Subject: Camera drone for our aerial crews

Hello,

We film stunts and moving vehicles, and want an eight-rotor drone that carries a cinema camera on a three-axis gimbal. We need forty a year. A pilot flies it by a live picture from the aircraft, and a second operator aims the camera.

The camera is 90 mm wide, 88 deep and 88 high, with 1/4-20 threads underneath, 26 and 54 mm behind its front face. With lens and battery it weighs 1.35 kg; allow 2 kg for heavier lenses. Our video transmitter, 113 x 74 x 22 mm and 260 g, rides with it. The operator's control receiver clips to a 21.2 mm NATO rail. Facing forwards, the camera must look anywhere from level to straight up with no part of the aircraft in the picture. It must pan without end, at up to 360 degrees a second, and propeller vibration must not show.

With 2 kg aboard it must pull 2.5 g, hover for four minutes with a fifth of the charge left, and take a touchdown at 0.5 m/s on level, hard ground. We fly in dry weather only. Ready to fly with today's camera, it should weigh 6.5 kg.

It has to go through an 800 mm doorway with the propellers on, and stand no higher than 500 mm with the camera level, for the racks in our vans. Nothing that spins may come within 40 mm of the ground. On location the crew must change batteries, take the camera off and rebalance it without tools.

We know you as a small machine shop that also prints nylon. You don't work carbon fibre, and forty a year won't justify injection tools.

Regards,
Head of aerial unit

**Design reasoning**

**1. What the airframe must bear**

With 2 kg of camera I expect 8.35 kg in the air. At 2.5 g each of four corners lifts 8.35 x 9.81 x 2.5 / 4 = 51 N, so I size arms and pods for 60 N. The gimbal's worst moment is touchdown. Four rubber feet of about 20 N/mm stop the aircraft with 0.5 x √(80,000 / 8.35) = 49 m/s², or 5 g. With its weight, the camera feels about 6 g.

**2. The camera stands above the nose, the batteries behind it**

A gimbal under the body would have the airframe overhead when it looks up, and would need legs longer than the camera's swing. So it stands on top. Over the batteries it would rise by 66 mm and reach 509 mm, past the rack. Ahead of them the top is at 438 mm, or 443 with the camera shelf fully up. The front propeller tips lie about 53 mm ahead of the lens and 208 mm below it: 76 degrees below a level view.

The batteries balance the camera's weight and slide 55 mm aft to trim.

**3. Four stacked pairs of rotors**

A flat ring of eight 229 mm propellers with 10 mm between tips is 805 mm wide, too much for the door, and needs eight arms. Stacked in pairs, they measure 720 mm across on four arms. The price is thrust, since each lower rotor works in the upper one's wash.

**4. Cranked arms instead of long legs**

With straight arms the lower shafts would need 61 mm more leg to clear the ground by 40 mm, and the aircraft would stand 504 mm high. I bend the arms up instead. The feet stay 27 mm high and the lowest shaft tip is 48 mm up. The motor axes lean 5 degrees inward.

Each arm is a 22.2 x 1 mm tube of 6061, wide enough for six motor leads. At the root sleeve it sees 60 N x 180 mm / 339 mm³ = 32 MPa, far below the yield of about 240 MPa.

Body plates and pod plates are both 32 mm apart, so one clamp design serves all sixteen places. Square sleeves, bonded and pinned to the tube, keep the arm from turning in them.

**5. Rotor drive**

Hover takes about 0.2 N m at 9,400 rpm; 2.5 g takes 0.5 N m at 14,900. A 34 x 15 mm outrunner gives 0.25 N m continuously and 0.58 at peak. At 900 rpm/V and 22.2 V it would run to 20,000 rpm unloaded. We build the motors round bought stators and magnets. Each shaft runs in two 685 bearings.

Hover power is 8 x 0.2 N m x 984 rad/s = 1.6 kW at the shafts, or about 91 A from the batteries with losses and electronics. Two six-cell packs of 5 Ah in parallel, drained to a fifth, last 8 Ah / 91 A = 5.3 minutes.

**6. Metal plates where carbon would be lighter**

The plates that carry aircraft and gimbal are 3 mm 7075. The bottom plate is pocketed to a 0.8 mm skin and the top plate is windowed. Motor plates and accessory shelf are phenolic laminate. This choice costs about 0.2 kg.

**7. A floating deck against vibration**

The gimbal bolts to a deck on a floating plate, held at four points by silicone cushions. A soft washer of 50 N/mm between the plates and two 20 N/mm bushes in series give 60 N/mm a point. The points lie 118 mm apart fore and aft and 112 to 126 mm across. I estimate that the gimbal rocks at 10 to 15 Hz; the rotors hover at 157 Hz.

**8. One joint, used three times**

Geared joints have backlash, which shows in the picture, so all three axes are direct drive. Each motor gives 0.45 N m/A: 0.36 N m rated, 0.9 peak. A balance error of 4 mm at 2.5 g asks 3.1 kg x 9.81 x 2.5 x 4 mm = 0.30 N m of the roll motor. At 360 degrees a second the motor generates only 0.45 x 6.28 = 2.8 V.

Each shaft runs in two 6803 bearings, 15.7 mm apart. The roll pair is worst off, with about 4.6 N m at rest, or 290 N a bearing. That makes 730 N at 2.5 g, against a static rating of 1,570 N.

A slip ring in every shaft passes supply and data bus, so pan is endless and no lead twists. Dry weather allows narrow gaps instead of seals.

**9. Balancing by hand**

Pan and roll arms are box tube and slide 12 mm each way in wedge clamps. The shelf moves 5 mm up and 27 down, the camera plate 20 mm forward and 35 aft. At 50 aft the rear battery would meet the clamps from about 44 degrees of tilt. At 35, with the shelf fully up, its corner swings 150 mm from the tilt axis, and the clamps begin at 154.

The shorter way still balances 2 kg. Camera and plate then weigh 2.16 kg, and today's 0.255 kg lens has its centre of mass 81 mm ahead of the tilt axis. A 0.905 kg lens may have its own at (2.16 x 35 + 0.255 x 81) / 0.905 = 106 mm, which is 68 mm ahead of the lens mount. Levers and a knob lock arms, shelf and plate. A sprung pin stops the plate from sliding out if the knob is loose.

**10. Power and leads**

A power board between the body plates feeds two four-channel speed controllers through AWG 8 and the gimbal through a 5 A fuse; the gimbal draws 2.6 A. The packs' anti-spark plugs stand above the top plate. The rotor supply has no fuse: a blown one would drop the aircraft.

**How it is made**

- Plates: drilled, countersunk and routed from 3 mm sheet, with flat outlines and rounded inner corners.
- Clamps, gimbal housings, chassis and camera carrier: milled from both faces, the arm sockets from the end. Pocket corners take the cutter's radius.
- Rotor arms: bent soft over an inner mandrel, then aged. This asks for a wide, 49 mm bend.
- Shafts, studs, posts and motor parts: turned. Bearing journals are finished to a sliding fit.
- Covers, brackets and bumpers: printed in PA12, which needs no tools.
- Feet: pressed in a one-cavity rubber mould that parts at the top face.
- Bought: motor kits, bearings, propellers, speed controllers, cushions, slip rings, packs and radios.

**Assembly and service**

1. Build the motors and screw them to their plates.
2. Bond and pin the arm ends, pull the leads through, close the pods.
3. Fit feet, posts, power board and speed controllers to the bottom plate; lay in the arms and solder their leads.
4. Add flight controller, video unit and nose camera, then close the top plate with the floating plate on it. The receiver goes on top.
5. Fit deck, gimbal base and pan motor, then build the gimbal outwards, threading leads joint by joint.
6. Mount and balance the camera, strap on and trim the packs, check the motors' directions, and fit the propellers last.

Packs come off by straps and plugs. Changing a motor or an arm means lifting the top plate and unsoldering.

**Check against the brief**

- Mass 6.5 kg: **missed**. I estimate 7.7 kg with wiring; metal in place of carbon is one reason, but the metal plates weigh only about 0.5 kg and carbon ones would save about 0.2. Would you accept 7.7 kg and what the outriggers below add?
- Width 800 mm: met, 720. Height 500 mm: met, 443 at the shelf's highest.
- Ground clearance 40 mm: met standing, 48. At touchdown about 42 with the feet compressed, which isn't shown, as it rests on an estimated stiffness; the new feet must leave more room.
- 2.5 g with 2 kg: not shown yet. The roll bearings suffice by calculation, 730 N against 1,570. The front rotors need about 0.5 x 53 / 50 = 0.53 N m of their 0.58, too close for an estimate. Their torque and the packs' voltage under that load must be worked out before release, then tested.
- Touchdown at 0.5 m/s: **missed with 2 kg**. At 6 g the roll bearings see 1,740 N, past their rating; about 0.44 m/s is the limit. With today's camera they see about 1,400 N; to be tested. The feet give about 6 mm, so the tail skid ends 8 mm off the ground; at 2 mm it would strike before they had given that much. The feet must become softer and taller, to keep the bearings within their rating with 2 kg and the shafts 40 mm above the ground; the height limit leaves room. Their height and wall are still to be worked out, since a tall, soft foot can buckle sideways.
- Hover of four minutes: 5.3 by calculation; to be tested.
- Level to straight up, clear view: met, also with the plate fully aft, where the rear battery passes the clamps by about 4 mm. With the shelf fully down as well, the propeller tips are 88 mm ahead of the lens and 181 below, still 64 degrees below a level view.
- Endless pan at 360 degrees a second: voltage suffices; acceleration to be tested.
- Vibration: to be tested.
- Tool-free packs, camera removal and balancing: met. The camera slides off with its plate once the knob is loosened, the pin pulled and two leads unplugged.
- Camera threads, transmitter and NATO rail: met, with 1/4-20 screws at 26 and 54 mm, room for 113 x 74 x 22 mm under the shelf, and rails 21.2 mm wide.
- Pilot's live picture, operator's aim: nose camera, video unit and gimbal receiver are aboard; range and delay to be tested.

Other weak spots: with 2 kg the packs run out of trim, and the front rotors carry about 53%. This stays open: the packs must slide further aft, or other weight must move there. The feet stand only 123 mm apart under a tall load, so it needs the level ground you promise. Tipping with propellers turning could injure someone: the feet must move out on outriggers, by a distance still to be worked out, at some cost in mass.

The model that follows has neither the new feet nor the outriggers yet. Both hold up its release, as do the open trim with 2 kg and the sums still due for 2.5 g.

design.py (build123d, millimetres) builds the pieces and their assembly, and ends with product, the parts list, where each made piece names the folder of its shop programs. Its other words: bodies: what moves as one, the first standing still; joins: how the copies of a body hold; joints: a tree, each at 0 in the pose drawn; stops: copies that meet at the end of a range; order: each copy with the way it comes from, and how far; show: about six seconds of the product at work; yearly: how many are made in a year; spec: the ratings, loads, sizes and flows of such a product; drives: what moves each axis; tools: tool points with their payload; balances: it walks, flies, swims or balances; harnesses: wires and cables with their ends, holds and runs, cut to length. Part 1 of 4:

FILE: design.py
"""Coaxial X8 cinelifter with a three-axis gimbal and a cinema camera. The nose points to -y, the aircraft's left is +x."""
from collections import namedtuple
from functools import cache
from math import atan, cos, degrees, pi, radians, sin, sqrt, tan

from build123d import *


# A drilled hole: its mouth, the way in, size and depth; kind is plain, tap or ream; sink is the countersink's diameter.
Bore = namedtuple("Bore", "at along d depth kind sink blind", defaults=("plain", 0, False))
UP, DOWN, LEFT, RIGHT, AFT, FORE = (0, 0, 1), (0, 0, -1), (1, 0, 0), (-1, 0, 0), (0, 1, 0), (0, -1, 0)
BOTH, STANDING = (1, -1), (Align.CENTER, Align.CENTER, Align.MIN)
PITCH = {2: 0.4, 2.5: 0.45, 3: 0.5, 4: 0.7, 5: 0.8, 6: 1}
CLEAR = {2: 2.2, 2.5: 2.7, 3: 3.2, 4: 4.3}
SINK = {d: 2.24 * d for d in CLEAR}  # ISO 10642 heads
SEAT_PRESS = 0.006  # bearing seats K6; all inner rings slide on their shafts


def polar(r, angle, *rest):
    return (r * cos(radians(angle)), r * sin(radians(angle)), *rest)


def corners(x, y):
    return [(i * x, j * y) for i in BOTH for j in BOTH]


def pairs(*points):
    return [(side * x, y) for x, y in points for side in BOTH]


def spot(place, x=0, y=0, z=0):
    return tuple((place * Pos(x, y, z)).position)


def way(place, direction):
    return tuple(Vector(spot(place, *direction)) - place.position)


# ---- Body
PLATE, SKIN, GAP, FOOT_HIGH = 3, 0.8, 32, 27
FLOOR = FOOT_HIGH + PLATE
CEILING = FLOOR + GAP
ROOF = CEILING + PLATE
STANDOFF_D, STANDOFF_THREAD = 5.5, 8
NOSE_POST, SIDE_POST_X, SIDE_POST_Y, TAIL_POST = (16, -163), 45.5, (-4, 24), (28, 216)
STANDOFFS = pairs(NOSE_POST, (30, -132), *((SIDE_POST_X, y) for y in SIDE_POST_Y), (46, 136), TAIL_POST)
FOOT_WEB, FOOT_WASHER, SKID_SCREWS = 5, 0.8, (164, 196)
SHELF_POST, SHELF_STUD = 59, 9

# ---- Arms and pods; lengths along an arm are measured from the motor axis
POD_X, POD_Y, POD_Z = 242, 174, 116
SWEEP, DIHEDRAL, CRANK = 26.5, 5, 51
ROOT_Z = FLOOR + GAP / 2
TUBE_D, TUBE_WALL = 22.225, 1
TUBE_BEND = 49
ELBOW, TUBE_TIP = -107, -4
COLLAR_THICK, COLLAR_WIDE, COLLAR_SCREW, COLLAR_WAIST = 6.35, 38, 16, 18
POD_COLLARS, ROOT_COLLARS = (-19, 19), (-189, -214)
SLEEVE_FLATS, SLEEVE_CORNER, SLEEVE_BORE, SLEEVE_LIP = 25.4, 6, 22.45, 24
POD_FLARE, ROOT_FLARE = 13, 6
POD_END, ROOT_END = POD_COLLARS[1] + COLLAR_THICK / 2, ROOT_COLLARS[1] - COLLAR_THICK / 2
POD_SLEEVE = POD_END - POD_COLLARS[0] + COLLAR_THICK / 2 + POD_FLARE
ROOT_SLEEVE = ROOT_COLLARS[0] - ROOT_END + COLLAR_THICK / 2 + ROOT_FLARE
POD_NOSE, BUMPER_SCREW = 36, 31.5
ARM_PIN_HOLE = 3.1
ARM_RISE = POD_Z - ROOT_Z + ELBOW * sin(radians(DIHEDRAL))
ARM_ELBOW = ELBOW * cos(radians(DIHEDRAL)) - ROOT_END
ARM_PATH = [(0, 0), (ARM_ELBOW - ARM_RISE / tan(radians(CRANK)), 0), (ARM_ELBOW, ARM_RISE),
            (TUBE_TIP * cos(radians(DIHEDRAL)) - ROOT_END, POD_Z - ROOT_Z + TUBE_TIP * sin(radians(DIHEDRAL)))]
PODS = {"front left": (1, -1, -SWEEP), "front right": (-1, -1, 180 + SWEEP), "rear left": (1, 1, SWEEP), "rear right": (-1, 1, 180 - SWEEP)}
ARM_AT = [Pos(i * POD_X, j * POD_Y) * Rot(0, 0, heading) for i, j, heading in PODS.values()]
POD_AT = [arm * Pos(0, 0, POD_Z) * Rot(0, -DIHEDRAL, 0) for arm in ARM_AT]
ROOT_SCREWS = [spot(arm, r, side * COLLAR_SCREW)[:2] for arm in ARM_AT for r in ROOT_COLLARS for side in BOTH]
FOOT_AT = [arm * Pos(sum(ROOT_COLLARS) / 2, 0) for arm in ARM_AT]
SHELF_POSTS = [ROOT_SCREWS[2], ROOT_SCREWS[7], *STANDOFFS[4:6]]

# ---- Rotor motors, 34 x 15 outrunners
MOTOR_AT = [pod * Rot(flip, 0, 0) * Pos(0, 0, GAP / 2 + PLATE) for pod in POD_AT for flip in (0, 180)]
MOTOR_SCREWS = corners(9.5, 9.5)  # standard 19 x 19 motor pattern
BASE_R, BASE_THICK, STATOR_SEAT, BEARING_SHOULDER = 17, 4, 14, 9.5
STATOR_D, STATOR_Z, STATOR_HIGH, AIR_GAP = 34, 8, 15, 0.25
MOTOR_BEARING, MOTOR_BEARINGS = (5, 11, 5), (3, 19.5)  # bearing 685
BASE_TOP = MOTOR_BEARINGS[1] + MOTOR_BEARING[2]
BELL_R, RING_BORE, RING_Z, SPIGOT_Z = 20.5, 38.6, (5.4, 26), 23.6
CAP_UNDER, CAP_TOP, PROP_SEAT, PROP_HUB = 26, 29, 31, 8
SHAFT_END, SHAFT_THREAD, SHAFT_TIP, SHAFT_SEAT = 2.2, 37, 48.5, 6
LEAD_X, SHAFT_COLLAR, MOTOR_JOURNAL = 12, 9, 4.992  # 5 g5
PROP_R, PROP_PITCH = 114.3, 140
BLADE = [(5, 8, 3.6, 0.7), (16, 14, 3, 0.7), (30, 22, 2.4, 2), (45, 26, 2.1, 2.8), (65, 25, 1.7, 2.6), (88, 20, 1.3, 1.8), (106, 14, 1, 1),
         (PROP_R, 6, 0.7, 0.6)]  # radius, chord, thickness, drop
PROP_ANGLES = (68, 16, 104, 4, 92, 96, 108, 64)
PROP_HANDS = (1, -1, -1, 1, -1, 1, 1, -1)  # 1: counter-clockwise seen from above

# ---- Electronics between the plates
STACK = corners(15.25, 15.25)  # standard 30.5 mm board pattern
STACK_Y, BOARD, BOARD_SPACER, STACK_SPACER, SPACER_D = 68, 1.6, 5, 6.5, 6
GROMMET_NECK, GROMMET_LIP = 4, 2.5
ESC_WIDE, ESC_PAD_PITCH, POWER_PAD_X, POWER_PAD_Y = 44, 4, 6.5, 28.5
BOARD_Z = FLOOR + BOARD_SPACER
FLIGHT_Z = BOARD_Z + BOARD + STACK_SPACER + GROMMET_LIP
FLIGHT_BOARD, POWER_BOARD, POWER_HOLES = (40, 52), (80, 72), corners(35.5, 31.5)
PACK_SOCKET, QS8, QS8_PITCH, QS8_HOLE = (26, 12), (12, 25, 31), 13, 7  # QS8 socket; its mouth stands above the top plate
POWER_SOCKET, AUX_PADS, FLIGHT_SOCKET_X = (-19, -32), [(27, 31.5), (22, 31.5)], (-9, 1.4, 10.4)
SERVICE_AT = Pos(-52, -20, FLOOR)
SERVICE_NETS = ("VBUS", "GND", "USB_DM", "USB_DP", "BOOT", "+3V3")
POWER_NETS = ("+15V", "GND", "+5V", "GND", "VSENSE")
ESC_NETS = [("GND", f"AMPS{k + 1}", *(f"M{4 * k + i}" for i in (1, 2, 3, 4))) for k in range(2)]
PORT_NETS = {port: (rail, "GND", f"{port.upper()}_TX", f"{port.upper()}_RX") for port, rail in (("video", "+15V"), ("receiver", "+4V5"), ("satellite", "+4V5"))}
VIDEO_Y, VIDEO_HOLES, VIDEO_HIGH = -133, corners(10, 10), 18

# ---- Packs, antennas, nose and tail
PACK, PACK_Y, PAD = (36, 170, 64), 46, 2
STRAPS, STRAP_WIDE, STRAP_THICK = (58, 165), 22, 1.5
TRIM_STRAPS = (124, 195)  # the straps' places when the packs are slid up to 55 aft to trim
PACK_WINDOWS = [(32, 60), (67, 91), (98, 142), (147, 177), (182, 209)]
AUX_SOCKET = (51, 41)
ANTENNA_SEAT, ANTENNA_RISE, ANTENNA_TURNS = (52, sum(SIDE_POST_Y) / 2, 50), 33, (206, 234)
EYE_Y, EYE_Z = -172, 49
MAST_FOOT, MAST_LEAN, MAST_HOLE, MAST_HOLE_D = (-8, -16), 36, (-8, -155), 7
BOOM_DECK, SATELLITE_Y, SATELLITE = 71, 82, (28, 28, 11)

# ---- Damped deck. On mounts of 60 N/mm the gimbal rocks at about 15 Hz in flight: above the attitude loop, and a tenth of the rotors' rate.
DAMPERS = pairs((63, -144), (56, -26))
CUSHION_D, CUSHION_HIGH, CUSHION_NECK, CUSHION_GAP, BUSH_D = 18, 5, 10, 3, 5
CUP_D, CUP_THICK = 15, 1.5
BUSH_LONG = 2 * (CUSHION_HIGH + PLATE) + CUSHION_GAP
FLOAT_Z = ROOF + CUSHION_GAP
DECK_POST, DECK_POSTS = 11, pairs((27, -116), (24, -60))
DECK_Z = FLOAT_Z + PLATE + DECK_POST

# ---- Gimbal base; measured from the pan axis on top of the adapter
PAN_Y, PAN_Z, ADAPTER_THICK = -93.5, 186, 10
BASE_Z = DECK_Z + PLATE + ADAPTER_THICK
BASE_AT = Pos(0, PAN_Y, BASE_Z)
ADAPTER_SCREWS, CHEEK_SCREWS = pairs((12, -19)), pairs((12.2, 2), (12.2, 19))
CHEEK_X, CHEEK_Y, CHEEK_SEAT, CHEEK_RELIEF, SHELL_SCREW = (8.2, 16.2), (-2, 24.5), -1, (22, 16, 37), (10.5, 6)
HEAD_Z, HEAD_SCREWS = (50, 53), (-21.8, 31)
NECK = [(0, 40, 58, 5.5), (14, 40, 58, 5.5), (25, 38, 56, 7), (43, 38, 54, 10)]  # height, width, length, middle
SHELL_WALL, SCREEN_BLOCK = 2, 18
LOCK_Y, LOCK_Z, LOCK_BOSS, LOCK_HUB = 15, 31, 22, 27
INLET = (22, 10.5, -5)
WHEEL_Y, WHEEL_Z, WHEEL_D = -11, 29.5, 24
PORT_X, PORT_THICK, PORT_Z, PORT_SCREWS, EAR_HALF, EAR_Z = 27.5, 3.7, 57, (8, -8), 8, 42
TONGUE_HALF, TONGUE_END, TONGUE_SCREW, TONGUE_SEAT = 6, 36, (31.5, 72), 9.5
CONTROL_BOARD, CONTROL_HOLES, CONTROL_USB = (30, 33), corners(12, 13.5), -4
CONTROL_PLANE = Plane((0, CHEEK_Y[1], 26.5), x_dir=RIGHT, z_dir=AFT)
SCREEN_NETS, WHEEL_NETS = ("+3V3", "GND", "SCL", "SDA", "BACKLIGHT", "SCREEN_RESET"), ("+3V3", "GND", "WHEEL_A", "WHEEL_B", "TRIGGER")
BUS, RADIO_NETS = (("+22V", "GND", "CANH", "CANL"), ("RADIO_SUPPLY", "GND", "CANH", "CANL"))
SCREEN_Y, SCREEN_Z, BEZEL_Z = 43.5, 50, 69

# ---- Gimbal joints, one size for all three
JOINT_R, JOINT_BORE, DISC_THICK, HOUSING_TOP, HOUSING_RIM = 26, 24.6, 5, -5.5, -34
PAN_RIM = BASE_Z + HEAD_Z[1] - PAN_Z
# Bearings 6803, C0 1.57 kN: with the rated load the roll pair takes 290 N each at rest and 730 N at 2.5 g.
JOINT_BEARING, JOINT_BEARINGS, JOINT_JOURNAL = (17, 26, 5), (-11.3, -27), 16.986  # 17 g6, masked in anodising
HUB_R, HUB_TOP, HUB_SHOULDER, WEB, WIRE_BORE = 14.5, -6.3, 24, (-27, -25), 12.7
COIL_D, COIL_Z, COIL_HIGH, COIL_END, MAGNET_SPIGOT = 43, -23, 15, 1.4, 20
JOURNAL_END, JOINT_SHAFT_END, JOINT_NUT, JOINT_THREAD, JOINT_NUT_PITCH, JOINT_NUT_FLATS = -26, -31.8, 3.5, 16, 0.75, 22.225
SLIP_RING_D, SLIP_RING_END, SLIP_RING_TIP, SLIP_FLANGE, SLIP_SEAT, SLIP_SCREWS = 12.5, -22, -26, (27, 1.5), -1.7, [(0, 11), (0, -11)]
DRIVER_Z, DRIVER_THICK, DRIVER_R, DRIVER_FLAT, FORK_THICK = -32.5, 1, (4.5, 23.2), -18.2, 1.5
DRIVER_POSTS = [polar(20, 130), polar(20, -130)]
FORK_BACK = DRIVER_Z - DRIVER_THICK - FORK_THICK
COVER_IN, COVER_OUT, ENCODER_MAGNET = -36.9, -38.3, (JOINT_THREAD + 0.05, 22, 1.5)  # the shaft's end centres the magnet
LUG_END, LUG_WIDE, LUG_BACK, SOCKET_FLOOR, LEAD_ROOM, SOCKET_Z = 44, 32.6, -27.3, 31, 26.5, -18.5
LUG_SCREWS = [(38, 8), (38, -8)]
LATCH_Z, LATCH_THICK, LATCH_SCREW, LATCH_TRAVEL, LATCH_END = -6.3, 4, 31, 2.8, 39.5
DISC_SCREWS, SLIDE_PIN, SLIDE_PIN_D = corners(8.5, 20), (-15, 7), 3
ROLL_SLOPE = 32.5
NOTCHES, STOP_ANGLE = (50, 90, -ROLL_SLOPE), 198  # the pan latch stands beside its arm, on the right

# ---- Gimbal links
BAR_WIDE, BAR_THICK, BAR_WALL, BAR_CORNER = 28.575, 12.7, 1.5, 4
BAR_BEND = 28
TILT_X, TILT_Y, TILT_Z = -87.5, -108, 357
ROLL_REACH, ROLL_BAR_END, ROLL_KNEE, ROLL_CRANK, PAN_BAR_END = 163, 48, -60, 58, 34
ROLL_AXIS = Vector(0, *polar(1, 180 - ROLL_SLOPE))
ROLL_LUG = Vector(0, *polar(1, 270 - ROLL_SLOPE))
CROSSING = Vector(0, TILT_Y, TILT_Z)
PAN_AT = Pos(0, PAN_Y, PAN_Z) * Rot(0, 0, 90)
ROLL_AT = Plane(CROSSING - ROLL_AXIS * (ROLL_REACH + BAR_THICK / 2), x_dir=ROLL_LUG, z_dir=ROLL_AXIS).location
TILT_AT = Plane((TILT_X, TILT_Y, TILT_Z), x_dir=-ROLL_AXIS, z_dir=LEFT).location
JOINT_AT = [PAN_AT, ROLL_AT, TILT_AT]
LATCH_AT = [PAN_AT * Rot(0, 0, NOTCHES[0]), ROLL_AT, TILT_AT]
DISC_AT = [latch * Rot(0, 0, -notch) for latch, notch in zip(LATCH_AT, NOTCHES)]
PAN_BAR_AT = DISC_AT[0] * Pos(-PAN_BAR_END, 0, BAR_THICK / 2)
ROLL_BAR_AT = DISC_AT[1] * Pos(-ROLL_BAR_END, 0, BAR_THICK / 2)
PAN_TIP = spot(PAN_BAR_AT.inverse() * ROLL_AT, SOCKET_FLOOR, 0, SOCKET_Z)[::2]
ROLL_TIP = spot(ROLL_BAR_AT.inverse() * TILT_AT, SOCKET_FLOOR, 0, SOCKET_Z)[::2]
PAN_PATH = [(0, 0), (PAN_TIP[0] - PAN_TIP[1] * tan(radians(ROLL_SLOPE)), 0), PAN_TIP]
ROLL_PATH = [(0, 0), (ROLL_BAR_END - ROLL_KNEE, 0), (ROLL_TIP[0], (ROLL_TIP[0] - ROLL_BAR_END + ROLL_KNEE) * tan(radians(ROLL_CRANK))), ROLL_TIP]
SADDLE_HALF, SADDLE_HIGH, SADDLE_SEAT, SADDLE_ROOF, SLIDE_TRAVEL = 23.5, 15.2, 12, 13, 12
FLANK_HIGH = 4.8  # the clamp's 45 degree flanks touch the arm's upper corners
FLANK_Y = BAR_WIDE / 2 + BAR_THICK - BAR_CORNER * (2 - sqrt(2)) - SADDLE_ROOF
CHANNEL_HALF = FLANK_Y + FLANK_HIGH
LEVER_THICK, LEVER_LONG, SHOE_LONG, STUD_Z = 4, 22, 24, 11
STUD_LONG, BASE_STUD_LONG, STUD_THREAD = 14, 20, -4.6
LEVER_BORE, STUD_HEAD, STUD_PRESS = 5, 3.5, 0.03  # the studs' knurled heads

# ---- Camera carrier
RAIL_THICK, RAIL_WIDE, RAIL_ENDS, RAIL_FLOOR, RAIL_STOP = 9.5, 27, (-100, 27), 2.5, -94
SENSOR_BOARD, SENSOR_Y, SENSOR_Z, SENSOR_HOLES = (23, 26), -20, 3.5, pairs((8, -10))
LID_THICK, LID_END, LID_SCREWS = 1.5, -40, [(0, 24), (0, -37)]
SHELF_Z, SHELF_HIGH, SHELF_LOW, SHELF_STEP, SHELF_FRONT, SHELF_LOCK = 297, 15, -4, 7, -22, 10
SHELF_AT = Pos(0, TILT_Y, SHELF_Z)
CAMERA_X, CAMERA_Y, CAMERA_Z = 20, -142, 338
CAMERA_AT = Pos(CAMERA_X, CAMERA_Y, CAMERA_Z)
CAMERA, LENS_Z, BROW, BATTERY_STUDS = (90, 88, 88), 44.5, 92, [(-12, 54), (21, 54)]
LENS_PLANE = Plane((0, -4, LENS_Z), x_dir=LEFT, z_dir=FORE)
CARRIAGE_AT = SHELF_AT * Pos(CAMERA_X, 0, SHELF_STEP)
CARRIAGE, CARRIAGE_FLOOR, CARRIAGE_SCREWS, KNOB_Y, KNOB_Z = (56, 42, 13), 6, corners(9, 12), 8, 8.5
DOVETAIL_WIDE, DOVETAIL_HIGH, DOVETAIL_ENDS, DOVETAIL_ANGLE = 38, 10, (-63, 70), 60
DOVETAIL_PLAY, DOVETAIL_LEAD, PLATE_TRAVEL = 0.4, (1.2, 10), (-20, 35)  # from 40 aft the camera battery would strike the roll clamp
CATCH_Y, CATCH_Z, CATCH_D, CATCH_TIP, CATCH_PULL = -10, 14.2, 3, -10.5, 5.5  # the plate's safety catch
DOVETAIL_RUN = 1 / tan(radians(DOVETAIL_ANGLE))
RISER_HIGH = CAMERA_Z - SHELF_Z - SHELF_STEP - CARRIAGE_FLOOR - DOVETAIL_HIGH
CAMERA_SCREWS, CAMERA_SCREW_SEAT, CAGE_SCREWS = (26, 54), 4.5, pairs((27, 5.5))
SENDER, SENDER_X, SENDER_Y = (113, 74, 22), -11.5, 15
SENDER_AT = SHELF_AT * Pos(SENDER_X, SENDER_Y, -SENDER[2] / 2)
SENDER_SCREWS = [(-45, 0), (20, 0)]
SENDER_AERIALS = [((44.5, -37, 0), FORE), ((56.5, -13.5, 0), LEFT), ((56.5, 23, 0), LEFT), ((44.5, 37, 0), AFT)]
BNC_D, PUSH_PULL_D = 9.6, 5
SDI_IN, SDI_LOOP, SENDER_POWER, SDI_OUT = (-42.5, -37, 0), (16.5, -37, 0), (-8.5, -37, 0), (-35.5, 88, 28)


# ======== Features that many pieces share; each works on the part that is being built

def block(x0, x1, y0, y1, z0, z1, mode=Mode.ADD):
    with Locations(((x0 + x1) / 2, (y0 + y1) / 2, (z0 + z1) / 2)):
        Box(abs(x1 - x0), abs(y1 - y0), abs(z1 - z0), mode=mode)


def slab(x0, x1, y0, y1, z0, z1, corner, mode=Mode.ADD, on=Plane.XY):
    with BuildSketch(on.offset(z0)) as face:
        with Locations(((x0 + x1) / 2, (y0 + y1) / 2)):
            RectangleRounded(abs(x1 - x0), abs(y1 - y0), corner)
    extrude(face.sketch, z1 - z0, mode=mode)


def prism(points, z0, z1, corner=0, mode=Mode.ADD, on=Plane.XY):
    with BuildSketch(on.offset(z0)) as face:
        Polygon(*points, align=None)
        if corner:
            fillet(face.vertices(), corner)
    extrude(face.sketch, z1 - z0, dir=on.z_dir, mode=mode)


def rod(at, along, d, length, mode=Mode.ADD):
    with Locations(Plane(at, z_dir=along)):
        Cylinder(d / 2, length, align=STANDING, mode=mode)


def hexagon(flats, z0, z1, mode=Mode.ADD):
    prism([polar(flats / 2 / cos(radians(30)), a) for a in range(0, 360, 60)], z0, z1, mode=mode)


def turned(profile, mode=Mode.ADD):
    with BuildSketch(Plane.XZ) as section:
        Polygon(*profile, align=None)
    revolve(section.sketch, Axis.Z, mode=mode)


def ring(bore, d, z0, z1, mode=Mode.ADD):
    turned([(bore / 2, z0), (d / 2, z0), (d / 2, z1), (bore / 2, z1)], mode)


def drill(bores):
    kinds = {}
    for hole in bores:
        kinds.setdefault(hole[2:], []).append(Plane(hole.at, z_dir=hole.along))
    for (d, depth, kind, sink, blind), mouths in kinds.items():
        with Locations(*mouths):
            Cylinder(d / 2, depth, align=STANDING, mode=Mode.SUBTRACT)
            if blind and kind != "plain":  # the pilot runs on past a thread or a reamed seat
                under = PITCH[d] if kind == "tap" else 0.2
                Cylinder((d - under) / 2, depth + max(3 * under, 1), align=STANDING, mode=Mode.SUBTRACT)
            if sink:
                Cone(sink / 2, 0, sink / 2, align=STANDING, mode=Mode.SUBTRACT)


def mirrored(half):
    return [*half, *((-x, y) for x, y in reversed(half))]


def through(points, d, thick=PLATE):
    return [Bore((x, y, thick), DOWN, d, thick) for x, y in points]


def sunk(points, size=3, z=PLATE, along=DOWN, thick=PLATE):
    return [Bore((x, y, z), along, CLEAR[size], thick, sink=SINK[size]) for x, y in points]


def lathe_piece(profile, bores=()):
    with BuildPart() as piece:
        turned(profile)
        drill(bores)
    return piece.part


def plain_ring(bore, d, high):
    with BuildPart() as piece:
        ring(bore, d, 0, high)
    return piece.part


# ======== Body

FRONT_LOBE, REAR_LOBE = [(68, -113), (89, -73)], [(89, 73), (68, 113)]
FRONT_STACK, REAR_STACK = ([(x, y + end * STACK_Y) for x, y in STACK] for end in (-1, 1))
BOTTOM_PLATE_BORES = [*sunk(ROOT_SCREWS + STANDOFFS + FRONT_STACK + REAR_STACK + POWER_HOLES, z=0, along=UP),
                      *sunk([(x, y + VIDEO_Y) for x, y in VIDEO_HOLES], 2, z=0, along=UP),
                      *(Bore(spot(foot), UP, 4, PLATE, "tap") for foot in FOOT_AT), *(Bore((0, y, 0), UP, CLEAR[3], PLATE) for y in SKID_SCREWS)]
ESC_BAYS = [[(46, 33), (46, 42), (57, 51)], [(57, 54.5), (43, 81.5)]]
BOTTOM_POCKETS = [[(18, -157), (18, -149)], [(24, -141.5), (24, -124.5)], [(41, -121.5), (45, -112), (36, -97), (41.5, -85)],
                  *([(x, end * y) for x, y in bay] for bay in ESC_BAYS for end in BOTH), [(29, -30), (40, -22), (40, 22), (29, 30)],
                  [(41.5, 85), (36, 97), (55, 111), (52, 127), (38, 127), (38, 134.5)],
                  [(38, 137.5), (38, 145), (53, 145), (53, 162.5)], [(53, 165.5), (51, 194.5)], [(49, 197.5), (41, 209), (20, 209), (20, 221)]]


def pocket(half, screws):
    """A pocket down to the plate's skin, with a land round each screw"""
    with BuildSketch(Plane.XY.offset(SKIN)) as plan:
        rim = Polygon(*mirrored(half), align=None).wire()
        with Locations(*screws):
            Circle(4.3, mode=Mode.SUBTRACT)
        fillet([v for v in plan.vertices() if rim.distance_to(v) < 0.01], 3.3)
    extrude(plan.sketch, PLATE, dir=UP, mode=Mode.SUBTRACT)


def make_bottom_plate():
    with BuildPart() as plate:
        prism(mirrored([(21, -169), (23, -149), (40, -136), (50, -113), *FRONT_LOBE, (52, -42), (52, 42), *REAR_LOBE, (57, 124), (56, 192), (35, 225)]), 0, PLATE, 5)
        for half in BOTTOM_POCKETS:
            pocket(half, [hole.at[:2] for hole in BOTTOM_PLATE_BORES])
        for x, y in pairs((27, -108), (24, -22), (28, 6)):  # drains and tie holes
            rod((x, y, 0), UP, 7, PLATE, Mode.SUBTRACT)
        for x in (-7, 0, 7):  # cooling slots under the front speed controller
            slab(x - 2, x + 2, -STACK_Y - 12, -STACK_Y + 12, 0, PLATE, 1.9, Mode.SUBTRACT)
        for y in (-112, -103):
            slab(-16, 16, y - 2, y + 2, 0, PLATE, 1.9, Mode.SUBTRACT)
        drill(BOTTOM_PLATE_BORES)
    return plate.part


TOP_SCREWS = [p for p in ROOT_SCREWS + STANDOFFS[2:] if p not in SHELF_POSTS]
TOP_PLATE_BORES = sunk(TOP_SCREWS) + through(SHELF_POSTS + STANDOFFS[:2], CLEAR[3])
TOP_WINDOWS = [[(11, -181), (13, -170)], [(23, -148), (23, -124), (43, -120), (49, -109), (35, -99)], [(36, -92), (48, -67)],
               [(51, -60), (53, -52), (40, -38), (40, -6)], [(15, -1), (15, 27)], *([(30.5, y0), (30.5, y1)] for y0, y1 in PACK_WINDOWS)]


def make_top_plate():
    with BuildPart() as plate:
        prism(mirrored([(17, -186), (25, -160), (69, -157), (78, -137), (52, -122), *FRONT_LOBE, (54, -44), (68, -33), (68, -19), (51, -9), (51, 29), (60, 38),
                        (62, 55), *REAR_LOBE, (52, 118), (52, 140), (44, 149), (44, 209), (33, 223)]), 0, PLATE, 6)
        with BuildSketch():
            with Locations(*DAMPERS):
                Circle(CUSHION_NECK / 2)
            with Locations(MAST_HOLE):
                Circle(MAST_HOLE_D / 2)
            with Locations(*FOOT_AT):
                RectangleRounded(16, 26, 4)
            with Locations(*pairs(PACK_SOCKET)):
                RectangleRounded(QS8[0] + 0.8, QS8[1] + 0.8, 3)
            with Locations(*pairs(*((PACK[0] + 1.5, y) for y in STRAPS + TRIM_STRAPS))):
                RectangleRounded(4, STRAP_WIDE + 4, 1.9)
            with Locations((AUX_SOCKET[0], AUX_SOCKET[1] + 11)):
                RectangleRounded(12, 5, 2)
        extrude(amount=PLATE, mode=Mode.SUBTRACT)
        with BuildSketch() as windows:
            for half in TOP_WINDOWS:
                Polygon(*mirrored(half), align=None)
            fillet(windows.vertices(), 4)
        extrude(amount=PLATE, dir=UP, mode=Mode.SUBTRACT)
        drill(TOP_PLATE_BORES)
    return plate.part


def post_profile(d, high):
    return [(d / 2 - 0.3, 0), (d / 2, 0.3), (d / 2, high - 0.3), (d / 2 - 0.3, high)]


def make_standoff():
    return lathe_piece([(0, 0), *post_profile(STANDOFF_D, GAP), (0, GAP)],
                       [Bore((0, 0, z), along, 3, STANDOFF_THREAD, "tap", blind=True) for z, along in ((0, UP), (GAP, DOWN))])


SHELF_POST_PROFILE = [(1.1, -SHELF_STUD), (1.5, 0.4 - SHELF_STUD), (1.5, 0), *post_profile(STANDOFF_D, SHELF_POST)]


def make_shelf_post():
    return lathe_piece([(0, -SHELF_STUD), *SHELF_POST_PROFILE, (0, SHELF_POST)], [Bore((0, 0, SHELF_POST), DOWN, 3, STANDOFF_THREAD, "tap", blind=True)])


ACCESSORY_SHELF_BORES = sunk(SHELF_POSTS)


def make_accessory_shelf():
    """Open at the back, where a hand reaches the pack plugs."""
    with BuildPart() as plate:
        prism(mirrored([(24, -44), (40, -70), (66, -70), (66, -30), (52, 3), (40, 3), (34, -26)]), 0, PLATE, 4)
        for x, y in pairs((50, -42)):  # tie slots
            slab(x - 7, x + 7, y - 14, y + 14, 0, PLATE, 4, Mode.SUBTRACT)
        slab(-28, 28, -38, -32, 0, PLATE, 2.9, Mode.SUBTRACT)
        drill(ACCESSORY_SHELF_BORES)
    return plate.part


def make_foot():
    """Hollow rubber of 40 Shore A, about 20 N/mm: a landing at 0.5 m/s stays under 6 g. Its screw is reached from below."""
    seat = FOOT_HIGH - FOOT_WEB
    with BuildPart() as foot:
        turned([(7.5, 0), (10.5, 0), (11.5, 1), (13.5, FOOT_HIGH), (2.1, FOOT_HIGH), (2.2, seat), (6.5, seat)])
        with PolarLocations(12.6, 6, 30):
            Cone(2.4, 2.1, 12, align=STANDING, mode=Mode.SUBTRACT)
    return foot.part


def make_tail_skid():
    """It ends 8 above the ground, since the feet give about 6 at touchdown."""
    with BuildPart() as skid:
        prism([(-8, 0), (-8, -10), (12, -19), (34, -19), (38, -10), (42, -10), (42, 0)], -9, 9, 1.5, on=Plane.YZ)
        prism([(7, -5), (7, -11), (15, -14), (26, -14), (26, -5)], -9, 9, 2, Mode.SUBTRACT, Plane.YZ)
        block(-1.5, 1.5, 4, 30, -15, -3)
        for y in SKID_SCREWS:
            rod((0, y - SKID_SCREWS[0], 0), DOWN, 2.3, 8, Mode.SUBTRACT)
    return skid.part


def over_standoffs(points):
    """Sleeves that slip over standoffs and fill the height between the plates."""
    for x, y in points:
        rod((x, y, 0), UP, 9, GAP)
        rod((x, y, 0), UP, STANDOFF_D + 0.3, GAP, Mode.SUBTRACT)


def make_tail_boom():
    """Its beam stays under the packs' way aft"""
    with BuildPart() as boom:
        prism(mirrored([(24, 9), (25, -1), (32, -1), (32, 13)]), 0, GAP, 1.5)
        prism([(10, 16), (58, 27), (78, BOOM_DECK - 1), (69, BOOM_DECK - 1), (53.5, 34.5), (10, 31)], -4, 4, 1.5, on=Plane.YZ)
        slab(-15, 22, SATELLITE_Y - 15, 106, BOOM_DECK - 2.5, BOOM_DECK, 3)
        slab(-15, 22, 102, 106, BOOM_DECK - 2.5, BOOM_DECK + 7, 1.5)
        for side in BOTH:
            slab(side * 6, side * 21, 6, GAP - 5, -14, -8, 3, Mode.SUBTRACT, Plane.XZ)
            rod((side * 31, 7.5, 12), (side, 0, 0), 10.5, 3)
            rod((side * 32.5, 7.5, 12), (side, 0, 0), 6, 2, Mode.SUBTRACT)
        over_standoffs(pairs((TAIL_POST[0], 0)))
    return boom.part


def make_eye_cradle():
    y, z = EYE_Y - NOSE_POST[1], EYE_Z - FLOOR
    with BuildPart() as cradle:
        prism([(3, 0), (-8, 0), (-24, 5), (-24, GAP), (3, GAP)], -13.5, 13.5, 2, on=Plane.YZ)
        block(-9.6, 9.6, -25, 4, 8, GAP, Mode.SUBTRACT)
        over_standoffs(pairs((NOSE_POST[0], 0)))
        rod((-14, y, z), LEFT, 2.3, 28, Mode.SUBTRACT)
    return cradle.part


MAST_PLANE = Plane(Pos(*MAST_FOOT, 2.5) * Rot(MAST_LEAN, 0, 0))


def make_receiver_mast():
    with BuildPart() as mast:
        prism([(-21, 4), (-21, -4), (-16, -21), (1, -21), (6, -4), (21, -4), (21, 4)], 0, 2.5, 2)
        slab(-7, 7, -3, 1, -1, 24, 1, on=MAST_PLANE)
        slab(-7, 7, -7, 1, 21, 24, 1, on=MAST_PLANE)
        block(-30, 30, -40, 10, -10, 0, Mode.SUBTRACT)
        bush = (MAST_HOLE[0], MAST_HOLE[1] - NOSE_POST[1], 2.5)  # lines the plate's hole for the receiver's lead
        slab(bush[0] - 5.5, bush[0] + 5.5, -2, bush[1] + 5.5, 0, 2.5, 5)
        rod(bush, DOWN, MAST_HOLE_D - 0.4, 2.5 + PLATE)
        drill([Bore(bush, DOWN, 4.5, 2.5 + PLATE, sink=8), *through(pairs((NOSE_POST[0], 0)), 3.4, 2.5)])
    return mast.part


ANTENNA_PLANE = Plane(Pos(ANTENNA_SEAT[0] - SIDE_POST_X, 0, ANTENNA_SEAT[2] - FLOOR) * Rot(0, 90 - ANTENNA_RISE, 0))


def make_antenna_bracket():
    half = (SIDE_POST_Y[1] - SIDE_POST_Y[0]) / 2
    with BuildPart() as bracket:
        block(0, 3, -half, half, 0, GAP)
        slab(-7, 7, -7, 7, -9, 0, 3, on=ANTENNA_PLANE)
        block(-10, 0, -8, 8, 0, GAP, Mode.SUBTRACT)
        rod(ANTENNA_PLANE.offset(10).origin, -ANTENNA_PLANE.z_dir, 6.5, 30, Mode.SUBTRACT)  # SMA bulkhead hole
        rod(ANTENNA_PLANE.offset(-3).origin, -ANTENNA_PLANE.z_dir, 10, 20, Mode.SUBTRACT)
        over_standoffs([(0, half), (0, -half)])
    return bracket.part


def make_pack_pad():
    with BuildPart() as pad:
        slab(-35, 35, PACK_WINDOWS[0][1] - PACK_Y, PACK[1] - 4, 0, PAD, 3)
        for y0, y1 in PACK_WINDOWS[1:]:
            slab(-27, 27, y0 - PACK_Y, y1 - PACK_Y - 1, 0, PAD, 4, Mode.SUBTRACT)
    return pad.part


# ======== Arms and pods

ARM_PINS = [*(Vector(r - ROOT_END, 0) for r in ROOT_COLLARS), Vector(ARM_PATH[-1]) + Vector(polar(POD_COLLARS[0] - TUBE_TIP, DIHEDRAL))]
ARM_BORES = [Bore((pin.X, -TUBE_D / 2, pin.Y), AFT, ARM_PIN_HOLE, TUBE_D) for pin in ARM_PINS]


def make_arm():
    with BuildPart() as arm:
        with BuildLine(Plane.XZ) as path:
            FilletPolyline(*ARM_PATH, radius=TUBE_BEND)
        with BuildSketch(Plane.YZ):
            Circle(TUBE_D / 2)
            Circle(TUBE_D / 2 - TUBE_WALL, mode=Mode.SUBTRACT)
        sweep(path=path.line)
        drill(ARM_BORES)
    return arm.part


def sleeve_pins(*places):
    return [Bore((0, SLEEVE_FLATS / 2, z), FORE, ARM_PIN_HOLE, SLEEVE_FLATS) for z in places]


POD_SLEEVE_BORES = [*sleeve_pins(*(POD_END - r for r in POD_COLLARS)), Bore((SLEEVE_FLATS / 2, 0, POD_END - 6), RIGHT, 17, SLEEVE_FLATS)]
ROOT_SLEEVE_BORES = [*sleeve_pins(*(r - ROOT_END for r in ROOT_COLLARS)), Bore((SLEEVE_FLATS / 2, 0, sum(ROOT_COLLARS) / 2 - ROOT_END), RIGHT, 15, SLEEVE_FLATS)]


def sleeve_flare(length, flare):
    return [(SLEEVE_LIP / 2, length), (16.5, length - flare)]


def sleeve(length, flare, bores):
    """The arm's square end."""
    with BuildPart() as piece:
        slab(-SLEEVE_FLATS / 2, SLEEVE_FLATS / 2, -SLEEVE_FLATS / 2, SLEEVE_FLATS / 2, 0, length, SLEEVE_CORNER)
        turned([(SLEEVE_BORE / 2, 0), (SLEEVE_BORE / 2, length - 0.4), (SLEEVE_BORE / 2 + 0.4, length), *sleeve_flare(length, flare), (16.5, 0)], Mode.INTERSECT)
        drill(bores)
    return piece.part


def make_pod_sleeve():
    return sleeve(POD_SLEEVE, POD_FLARE, POD_SLEEVE_BORES)


def make_root_sleeve():
    return sleeve(ROOT_SLEEVE, ROOT_FLARE, ROOT_SLEEVE_BORES)


COLLAR_BORES = [*(Bore((0, y, end * GAP / 2), (0, 0, -end), 3, 7, "tap", blind=True) for y, end in corners(COLLAR_SCREW, 1)),
                *(Bore((0, side * COLLAR_WIDE / 2, 0), (0, -side, 0), 3, 7, "tap") for side in BOTH)]


def make_collar():
    window = SLEEVE_FLATS / 2 + 0.05
    with BuildPart() as collar:
        slab(-COLLAR_THICK / 2, COLLAR_THICK / 2, -COLLAR_WIDE / 2, COLLAR_WIDE / 2, -GAP / 2, GAP / 2, 2.5)
        block(-COLLAR_THICK / 2, COLLAR_THICK / 2, -COLLAR_WIDE / 2, COLLAR_WIDE / 2, -COLLAR_WAIST / 2, COLLAR_WAIST / 2)
        slab(-window, window, -window, window, -COLLAR_THICK, COLLAR_THICK, SLEEVE_CORNER, Mode.SUBTRACT, Plane.YZ)
        drill(COLLAR_BORES)
    return collar.part


POD_SCREWS = [(r, side * COLLAR_SCREW) for r in POD_COLLARS for side in BOTH]
MOTOR_PLATE_BORES = sunk(POD_SCREWS) + through(MOTOR_SCREWS, CLEAR[3]) + through([(BUMPER_SCREW, 0)], 2.4)


def pod_nose(half):
    return [(POD_NOSE - 6, half), (POD_NOSE, half - 7), (POD_NOSE, 7 - half), (POD_NOSE - 6, -half)]


def make_motor_plate():
    with BuildPart() as plate:
        prism([(-24, -21), (-24, 21), (24, 21), *pod_nose(19.5), (24, -21)], 0, PLATE, 4)
        rod((0, 0, 0), UP, 9, PLATE, Mode.SUBTRACT)
        slab(LEAD_X - 4.5, LEAD_X + 3.5, -5, 5, 0, PLATE, 2, Mode.SUBTRACT)  # lead slot
        drill(MOTOR_PLATE_BORES)
    return plate.part


def make_bumper():
    with BuildPart() as bumper:
        prism([(POD_END - 2.5, 20.5), *pod_nose(20), (POD_END - 2.5, -20.5)], -GAP / 2, GAP / 2)
        fillet(bumper.edges().filter_by(Axis.Z).filter_by_position(Axis.X, POD_END, POD_NOSE), 4)
        block(0, POD_END, -COLLAR_WIDE / 2 - 0.2, COLLAR_WIDE / 2 + 0.2, -GAP, GAP, Mode.SUBTRACT)
        block(0, POD_END + 0.5, -25, 25, -COLLAR_WAIST / 2, COLLAR_WAIST / 2, Mode.SUBTRACT)
        slab(10, POD_NOSE - 3, -15, 15, -9, 9, 4, Mode.SUBTRACT)
        slab(10, BUMPER_SCREW - 3, -17.5, 17.5, -14, 14, 2, Mode.SUBTRACT)
        slab(-9, 9, -11, 11, POD_NOSE - 0.6, POD_NOSE, 2, Mode.SUBTRACT, Plane.YZ)  # sunk panel
        rod((BUMPER_SCREW, 0, -GAP / 2), UP, 1.7, GAP, Mode.SUBTRACT)
    return bumper.part


# ======== Rotor motors

MOTOR_BASE_OUTSIDE = [(STATOR_SEAT / 2 - 0.4, BASE_TOP), (STATOR_SEAT / 2 - 0.02, BASE_TOP - 0.4), (STATOR_SEAT / 2 - 0.02, STATOR_Z),
                      (8, STATOR_Z), (8, BASE_THICK), (BASE_R, BASE_THICK), (BASE_R, 0)]


def bearing_seat(d, mouth, floor, shoulder):
    """A seat with its lead-in, from the mouth down to the shoulder."""
    r = (d - SEAT_PRESS) / 2
    return [(r + 0.3, mouth), (r, mouth + (0.3 if floor > mouth else -0.3)), (r, floor), (shoulder / 2, floor)]


MOTOR_UPPER_SEAT = bearing_seat(MOTOR_BEARING[1], BASE_TOP, MOTOR_BEARINGS[1], BEARING_SHOULDER)
MOTOR_LOWER_SEAT = bearing_seat(MOTOR_BEARING[1], 0, MOTOR_BEARINGS[0] + MOTOR_BEARING[2], BEARING_SHOULDER)
MOTOR_BASE_BORES = [Bore((x, y, 0), UP, 3, BASE_THICK, "tap") for x, y in MOTOR_SCREWS]


def make_motor_base():
    with BuildPart() as base:
        turned([*MOTOR_BASE_OUTSIDE, *MOTOR_LOWER_SEAT, *reversed(MOTOR_UPPER_SEAT)])
        with PolarLocations(16, 4):  # scallops for air and leads leave four spokes
            Cylinder(7.5, 2 * BASE_THICK, mode=Mode.SUBTRACT)
        drill(MOTOR_BASE_BORES)
    return base.part


FLUX_RING_OUTSIDE = [(BELL_R - 0.6, RING_Z[0]), (BELL_R, RING_Z[0] + 2.5), (BELL_R, RING_Z[1])]
FLUX_RING_INSIDE = [(RING_BORE / 2 + 0.2, RING_Z[0]), (RING_BORE / 2, RING_Z[0] + 0.4), (RING_BORE / 2, RING_Z[1])]


def make_flux_ring():
    return lathe_piece([*FLUX_RING_OUTSIDE, *reversed(FLUX_RING_INSIDE)])


BELL_CAP_CROWN = [(6.5, PROP_SEAT), (6.5, CAP_TOP), (17.5, CAP_TOP), (BELL_R, RING_Z[1] + 1)]
BELL_CAP_SPIGOT = [(RING_BORE / 2 - 0.2, SPIGOT_Z), (RING_BORE / 2 + 0.025, SPIGOT_Z + 0.3), (RING_BORE / 2 + 0.025, RING_Z[1]), (BELL_R, RING_Z[1])]
BELL_CAP_INSIDE = [(18, SPIGOT_Z), (18, CAP_UNDER), (SHAFT_SEAT / 2 + 0.3, CAP_UNDER), (SHAFT_SEAT / 2, CAP_UNDER + 0.3), (SHAFT_SEAT / 2, PROP_SEAT)]


def make_bell_cap():
    """Shaft and flux ring are pressed on; the finished bell is balanced with putty."""
    with BuildPart() as cap:
        turned([*BELL_CAP_CROWN, *reversed(BELL_CAP_SPIGOT), *BELL_CAP_INSIDE])
        for a in range(0, 360, 60):
            prism([polar(5.5, a), polar(18.3, a - 23), polar(18.3, a + 23)], CAP_UNDER, CAP_TOP, 1.8, Mode.SUBTRACT)
    return cap.part


SHAFT_JOURNAL = [(2.25, SHAFT_END), (MOTOR_JOURNAL / 2, SHAFT_END + 0.4), (MOTOR_JOURNAL / 2, BASE_TOP), (3.4, BASE_TOP), (3.4, BASE_TOP + 0.3),
                 (SHAFT_COLLAR / 2, BASE_TOP + 0.3)]  # the collar bears the propeller nut's pull
SHAFT_NOSE = [(1.9, SHAFT_TIP), (2.5, SHAFT_TIP - 0.6), (2.5, PROP_SEAT - 0.3), (SHAFT_SEAT / 2 - 0.2, PROP_SEAT - 0.3),
              (SHAFT_SEAT / 2 + 0.015, PROP_SEAT - 0.8), (SHAFT_SEAT / 2 + 0.015, CAP_UNDER), (SHAFT_COLLAR / 2, CAP_UNDER)]
SHAFT_BORE = Bore((0, 0, SHAFT_END), UP, 3, 6.5, "tap", blind=True)


def make_motor_shaft():
    return lathe_piece([(0, SHAFT_END), *SHAFT_JOURNAL, *reversed(SHAFT_NOSE), (0, SHAFT_TIP)], [SHAFT_BORE])


def wound_stator(bore, d, high, overhang):
    """Twelve laminated teeth with their coils, from z = 0 up."""
    root, tip = bore / 2 + 2, d / 2 - 1.2
    with BuildPart() as stator:
        ring(2 * tip - 0.6, d, 0, high)
        with PolarLocations(tip, 12, 15):
            Box(4, 1.6, 3 * high, mode=Mode.SUBTRACT)
        ring(bore, 2 * root + 0.4, 0, high)
        for a in range(0, 360, 30):
            slab(-0.24 * root, 0.24 * root, -overhang, high + overhang, root, tip, overhang, on=Plane((0, 0, 0), polar(1, a + 90), polar(1, a)))
    return stator.part


def magnet_poles(bore, d, z0, z1):
    """Fourteen arc magnets."""
    ring(bore, d, z0, z1)
    with Locations((0, 0, (z0 + z1) / 2)), PolarLocations(bore / 2, 14):
        Box(8, 1.4, z1 - z0, mode=Mode.SUBTRACT)


def make_motor_stator():
    return wound_stator(STATOR_SEAT, STATOR_D, STATOR_HIGH, 1.9)


def make_magnet_set():
    with BuildPart() as magnets:
        magnet_poles(STATOR_D + 2 * AIR_GAP, RING_BORE - 0.06, STATOR_Z, SPIGOT_Z)
        ring(RING_BORE - 2, RING_BORE - 0.06, STATOR_Z - 1, STATOR_Z)  # spacing comb
    return magnets.part


@cache
def make_propeller_cw():
    sections = []
    for r, chord, thick, drop in BLADE:
        with BuildSketch(Plane((r, 0, -drop), x_dir=AFT, z_dir=LEFT)) as section:
            with BuildLine(Rot(0, 0, -min(degrees(atan(PROP_PITCH / (2 * pi * r))), 32))):
                ThreePointArc((-chord / 2, 0), (0, 0.8 * thick), (chord / 2, 0))
                ThreePointArc((chord / 2, 0), (0, -0.2 * thick), (-chord / 2, 0))
            make_face()
        sections.append(section.sketch)
    with BuildPart() as blade:
        loft(sections)
    with BuildPart() as prop:
        ring(5.06, 15, -PROP_HUB / 2, PROP_HUB / 2)
        with PolarLocations(0, 3):
            add(blade.part)
    return prop.part


def make_propeller_ccw():
    return mirror(make_propeller_cw(), Plane.XZ)


# ======== Damped deck

FLOATING_PLATE_BORES = sunk(DECK_POSTS, z=0, along=UP)


def make_floating_plate():
    with BuildPart() as plate:
        prism(mirrored([(16, -130), (66, -160), (78, -139), (38, -107), (35, -66), (72, -28), (56, -10), (16, -48)]), 0, PLATE, 10)
        for x, y in DAMPERS:
            rod((x, y, 0), UP, CUSHION_NECK, PLATE, Mode.SUBTRACT)
        prism(mirrored([(16, -118), (27, -103), (25, -73), (14, -59)]), 0, PLATE, 6, Mode.SUBTRACT)
        for x, y in STANDOFFS[2:4]:  # a driver reaches the top plate's screws here
            rod((x, y, 0), UP, 7.2, PLATE, Mode.SUBTRACT)
        drill(FLOATING_PLATE_BORES)
    return plate.part


DECK_BORES = sunk(DECK_POSTS) + through([(x, y + PAN_Y) for x, y in ADAPTER_SCREWS + CHEEK_SCREWS], CLEAR[4])


def make_deck():
    with BuildPart() as plate:
        prism(mirrored([(33, -124), (33, -70), (29, -54)]), 0, PLATE, 6)
        slab(-6, 6, -117, -66, 0, PLATE, 4, Mode.SUBTRACT)  # windows
        for side in BOTH:
            slab(side * 19, side * 29, -105, -72, 0, PLATE, 4, Mode.SUBTRACT)
        drill(DECK_BORES)
    return plate.part


def make_deck_post():
    return lathe_piece([(1.5, 0), *post_profile(SPACER_D, DECK_POST), (1.5, DECK_POST)])

def make_damper_bush():
    return plain_ring(CLEAR[3], BUSH_D, BUSH_LONG)


DAMPER_CUP_PROFILE = [(CUP_D / 2 - 1.5, CUP_THICK), (CUP_D / 2, 0.7), (CUP_D / 2, 0)]


def make_damper_cup():
    return lathe_piece([(CLEAR[3] / 2, CUP_THICK), *DAMPER_CUP_PROFILE, (CLEAR[3] / 2, 0)])


def make_cushion():
    with BuildPart() as cushion:
        ring(BUSH_D, CUSHION_D, 0, CUSHION_HIGH)
        fillet(cushion.edges().filter_by(GeomType.CIRCLE).sort_by(SortBy.RADIUS)[-2:], 1.8)
        ring(BUSH_D, CUSHION_NECK, -PLATE, 0)
    return cushion.part


# ======== Gimbal base

ADAPTER_BORES = [*(Bore((x, y, -ADAPTER_THICK), UP, 4, 6.2, "tap", blind=True) for x, y in ADAPTER_SCREWS),
                 *(Bore((x, y, -ADAPTER_THICK), UP, CLEAR[4], ADAPTER_THICK + CHEEK_SEAT) for x, y in CHEEK_SCREWS), Bore(INLET, RIGHT, 6, 14, "tap")]


def make_adapter():
    with BuildPart() as adapter:
        prism(mirrored([(13, -30), (INLET[0], -21), (INLET[0], 29), (16, 35)]), -ADAPTER_THICK, 0, 2)
        # the chassis's seat and the room for the inlet's lead
        slab(-CHEEK_X[1] - 0.1, CHEEK_X[1] + 0.1, -13.5, 29, CHEEK_SEAT, 0, 4.1, Mode.SUBTRACT)
        prism(mirrored([(6, -21), (8, -14), (16, -12), (16, -4), (8, -1), (8, 32)]), 1.2 - ADAPTER_THICK, 0, 4.1, Mode.SUBTRACT)
        drill(ADAPTER_BORES)
    return adapter.part


def head_outline(z0, z1, on=Plane.XY):
    """The pan motor's round with two ears for the port rails, and the tongue along x."""
    with BuildSketch(on.offset(z0)) as plan:
        Circle(JOINT_R)
        Rectangle(2 * EAR_HALF, 2 * PORT_X)
        Rectangle(TONGUE_END, 2 * TONGUE_HALF, align=(Align.MIN, Align.CENTER))
        fillet([v for v in plan.vertices() if Vector(v).length < JOINT_R + 0.01], 3.3)
    extrude(plan.sketch, z1 - z0)


CHASSIS_BORES = [*(Bore((x, y, CHEEK_SEAT), UP, 4, 9.2, "tap", blind=True) for x, y in CHEEK_SCREWS),
                 *sunk([(0, y) for y in HEAD_SCREWS], z=HEAD_Z[0], along=UP),
                 *(Bore((side * PORT_X, 0, PORT_Z + PORT_SCREWS[1]), (-side, 0, 0), 3, 5.5, "tap", blind=True) for side in BOTH),
                 *(Bore((side * CHEEK_X[1], *SHELL_SCREW), (-side, 0, 0), 3, 8, "tap") for side in BOTH), Bore((CHEEK_X[1], LOCK_Y, LOCK_Z), RIGHT, 4, 8, "tap"),
                 *(Bore(tuple(CONTROL_PLANE.from_local_coords(hole)), FORE, 2, 4.2, "tap", blind=True) for hole in CONTROL_HOLES)]
CHEEK_WINDOW = [(1.5, 13), (18, 13), (18, 23), (10.5, 27), (10.5, 40), (1.5, 40)]


def make_chassis():
    """Carries the pan motor on two cheeks that are bolted through adapter and deck."""
    with BuildPart() as half:
        block(*CHEEK_X, *CHEEK_Y, CHEEK_SEAT, HEAD_Z[0])
        block(CHEEK_X[0], PORT_X, -EAR_HALF, EAR_HALF, EAR_Z, HEAD_Z[0])
        block(CHEEK_X[1], CHEEK_X[1] + 5.7, EAR_HALF, EAR_HALF + 5.7, EAR_Z, HEAD_Z[0])
        rod((CHEEK_X[1] + 5.7, EAR_HALF + 5.7, EAR_Z), UP, 2 * 5.7, 10, Mode.SUBTRACT)
        prism(CHEEK_WINDOW, *CHEEK_X, 4.1, Mode.SUBTRACT, Plane.YZ)
        slab(CHEEK_RELIEF[0], 40, *CHEEK_RELIEF[1:], *CHEEK_X, 4.1, Mode.SUBTRACT, Plane.YZ)
    with BuildPart() as chassis:
        head_outline(*HEAD_Z, Plane(Rot(0, 0, 90)))
        ring(2 * JOINT_BORE - 2.6, 2 * JOINT_BORE - 0.1, HEAD_Z[1], HEAD_Z[1] + 1.2)  # pilot in the pan housing
        block(-JOINT_R, JOINT_R, -JOINT_R, -13, HEAD_Z[1], HEAD_Z[1] + 2, Mode.SUBTRACT)
        slab(-8, 8, -15, 22, *HEAD_Z, 5.7, Mode.SUBTRACT)
        add([half.part, half.part.mirror(Plane.YZ)])
        drill(CHASSIS_BORES)
    return chassis.part


def neck(wall, mode):
    sections = []
    for z, wide, long, middle in NECK:
        with BuildSketch(Plane.XY.offset(z)) as section:
            with Locations((0, middle)):
                RectangleRounded(wide - 2 * wall, long - 2 * wall, 12 - wall)
        sections.append(section.sketch)
    loft(sections, ruled=True, mode=mode)


@cache
def base_shell():
    (seam, wide, long, middle), waist, top = NECK[1], NECK[-1][0], HEAD_Z[0] - 0.2
    with BuildPart() as shell:
        block(-SCREEN_BLOCK, SCREEN_BLOCK, 12, SCREEN_Y, 24, 84)
        fillet(shell.edges(), 3.5)
        rod((0, 0, top), UP, 2 * JOINT_R + 0.4, 40, Mode.SUBTRACT)
        block(-30, 30, 0, 20.5, top, 90, Mode.SUBTRACT)
        neck(0, Mode.ADD)
        turned([(0, waist - 1), (17.5, waist - 1), (JOINT_R, top - 0.8), (JOINT_R, top), (0, top)])
        rod((17, LOCK_Y, LOCK_Z), LEFT, 21, LOCK_BOSS - 17)
        rod((17, LOCK_Y, LOCK_Z), LEFT, 11, LOCK_HUB - 17)  # lifts the lever over the chassis's ear
        with BuildSketch(Plane((0, middle, seam - 1))) as groove:
            RectangleRounded(wide + 2, long + 2, 13)
            RectangleRounded(wide - 1, long - 1, 11.5, mode=Mode.SUBTRACT)
        extrude(groove.sketch, 0.7, mode=Mode.SUBTRACT)
        # rooms and openings
        neck(SHELL_WALL, Mode.SUBTRACT)
        turned([(0, waist - 2), (15, waist - 2), (15, waist), (22.5, top - 0.8), (22.5, top), (0, top)], Mode.SUBTRACT)
        prism(mirrored([(30, -EAR_HALF - 0.3), (30, EAR_HALF + 0.3), (20.5, EAR_HALF + 0.3), (CHEEK_X[1] + 0.3, EAR_HALF + 4.3), (CHEEK_X[1] + 0.3, 27)]),
              EAR_Z - 0.3, top + 0.5, mode=Mode.SUBTRACT)
        block(-16, 16, 10, SCREEN_Y - 5, 26, top - 1.5, Mode.SUBTRACT)
        block(-16, 16, JOINT_R + 2, SCREEN_Y - 5, 26, 66, Mode.SUBTRACT)
        prism(mirrored([(10, 20), (10, 25), (TONGUE_HALF, 29), (TONGUE_HALF, TONGUE_END + 0.3)]), 40, 90, mode=Mode.SUBTRACT)
        block(-14.3, 14.3, SCREEN_Y - 3, SCREEN_Y, SCREEN_Z - 16.3, SCREEN_Z + 16.3, Mode.SUBTRACT)
        block(-12, 12, SCREEN_Y - 6, SCREEN_Y, SCREEN_Z - 13, SCREEN_Z + 13, Mode.SUBTRACT)
        block(-9.05, 9.5, -30, -8, 12.95, WHEEL_Z, Mode.SUBTRACT)
        block(-WHEEL_D / 2 - 0.6, WHEEL_D / 2 + 0.6, -30, WHEEL_Y, WHEEL_Z - 0.5, WHEEL_Z + 12, Mode.SUBTRACT)
        for side in BOTH:
            inward = (-side, 0, 0)
            rod((side * CHEEK_X[1], *SHELL_SCREW), (side, 0, 0), 9, 2.5)
            drill([Bore((side * wide / 2, *SHELL_SCREW), inward, 3.4, 5, sink=SINK[3])])
            drill([Bore((side * SCREEN_BLOCK, *TONGUE_SCREW), inward, d, depth) for d, depth in ((3.4, 13), (6.4, SCREEN_BLOCK - TONGUE_SEAT))])
    return shell.part


def make_right_shell():
    _, y, z = CONTROL_PLANE.from_local_coords((0, CONTROL_USB, 2 * BOARD))
    with BuildPart() as shell:
        add(base_shell())
        block(0, 40, -50, 50, -1, 100, Mode.SUBTRACT)
        # ways for the pan latch, the radio's lead and a USB-C plug
        block(-30, 0, 0, 31.2, 77.5, 90, Mode.SUBTRACT)
        rod((-20, 34, 44), LEFT, 6, 6, Mode.SUBTRACT)
        slab(y - 3.5, y + 3.5, z - 6.5, z + 6.5, -22, -12, 2, Mode.SUBTRACT, Plane.YZ)
    return shell.part


def make_left_shell():
    with BuildPart() as shell:
        add(base_shell())
        block(-40, 0, -50, 50, -1, 100, Mode.SUBTRACT)
        rod((CHEEK_X[1], LOCK_Y, LOCK_Z), LEFT, 9, 2)
        rod((LOCK_HUB, LOCK_Y, LOCK_Z), RIGHT, 4.4, 12, Mode.SUBTRACT)
    return shell.part


def make_front_bezel():
    """The blank badge on the pan housing."""
    with BuildPart() as bezel:
        slab(-6.5, 6.5, -7, 7, 24, 28, 4, on=Plane.XZ)
        ring(2 * JOINT_R, 2 * JOINT_R + 2.4, -8, 8, Mode.INTERSECT)
        slab(-4.7, 4.7, -5.2, 5.2, JOINT_R + 0.8, 28, 2.4, Mode.SUBTRACT, Plane.XZ)
    return bezel.part


PORT_HALF, PORT_BEVEL = 10.6, 1.6  # NATO accessory rail, 21.2 wide
PORT_RAIL_BORES = [*sunk([(0, y) for y in PORT_SCREWS], z=PORT_THICK, thick=PORT_THICK),
                   *through([(x, y) for x in (-4, 0, 4) for y in (-1.8, 1.8)], 1.8, PORT_THICK - 1)]  # the contact holes stay empty


def make_port_rail():
    with BuildPart() as rail:
        prism(mirrored([(PORT_HALF - PORT_BEVEL, 0), (PORT_HALF, PORT_BEVEL), (PORT_HALF, PORT_THICK)]), -15, 15, on=Plane.XZ)
        prism(mirrored([(5, -15), (12, -8), (12, 8), (5, 15)]), 0, PORT_THICK, 2, Mode.INTERSECT)
        slab(-7, 7, -4, 4, PORT_THICK - 1, PORT_THICK, 2, Mode.SUBTRACT)
        drill(PORT_RAIL_BORES)
    return rail.part


# ======== Gimbal joints

HOUSING_BORES = [Bore((x, y, DRIVER_Z), UP, 2, 5, "tap", blind=True) for x, y in DRIVER_POSTS]
SOCKET_TOP = SOCKET_Z + BAR_THICK / 2 + 0.12
LEAD_WAY = Bore((21, 0, -32), (sqrt(0.5), 0, sqrt(0.5)), 4.5, 13)  # from the board room into the arm's socket
JOINT_HOUSING_BORES = [*HOUSING_BORES, LEAD_WAY, Bore((LATCH_SCREW, 0, LATCH_Z), DOWN, 2.5, LATCH_Z - SOCKET_TOP, "tap"),
                       *(Bore((x, y, HOUSING_TOP), DOWN, 2.5, HOUSING_TOP - SOCKET_TOP, "tap") for x, y in LUG_SCREWS),
                       *(Bore((x, y, LUG_BACK), UP, CLEAR[2.5], 3) for x, y in LUG_SCREWS)]
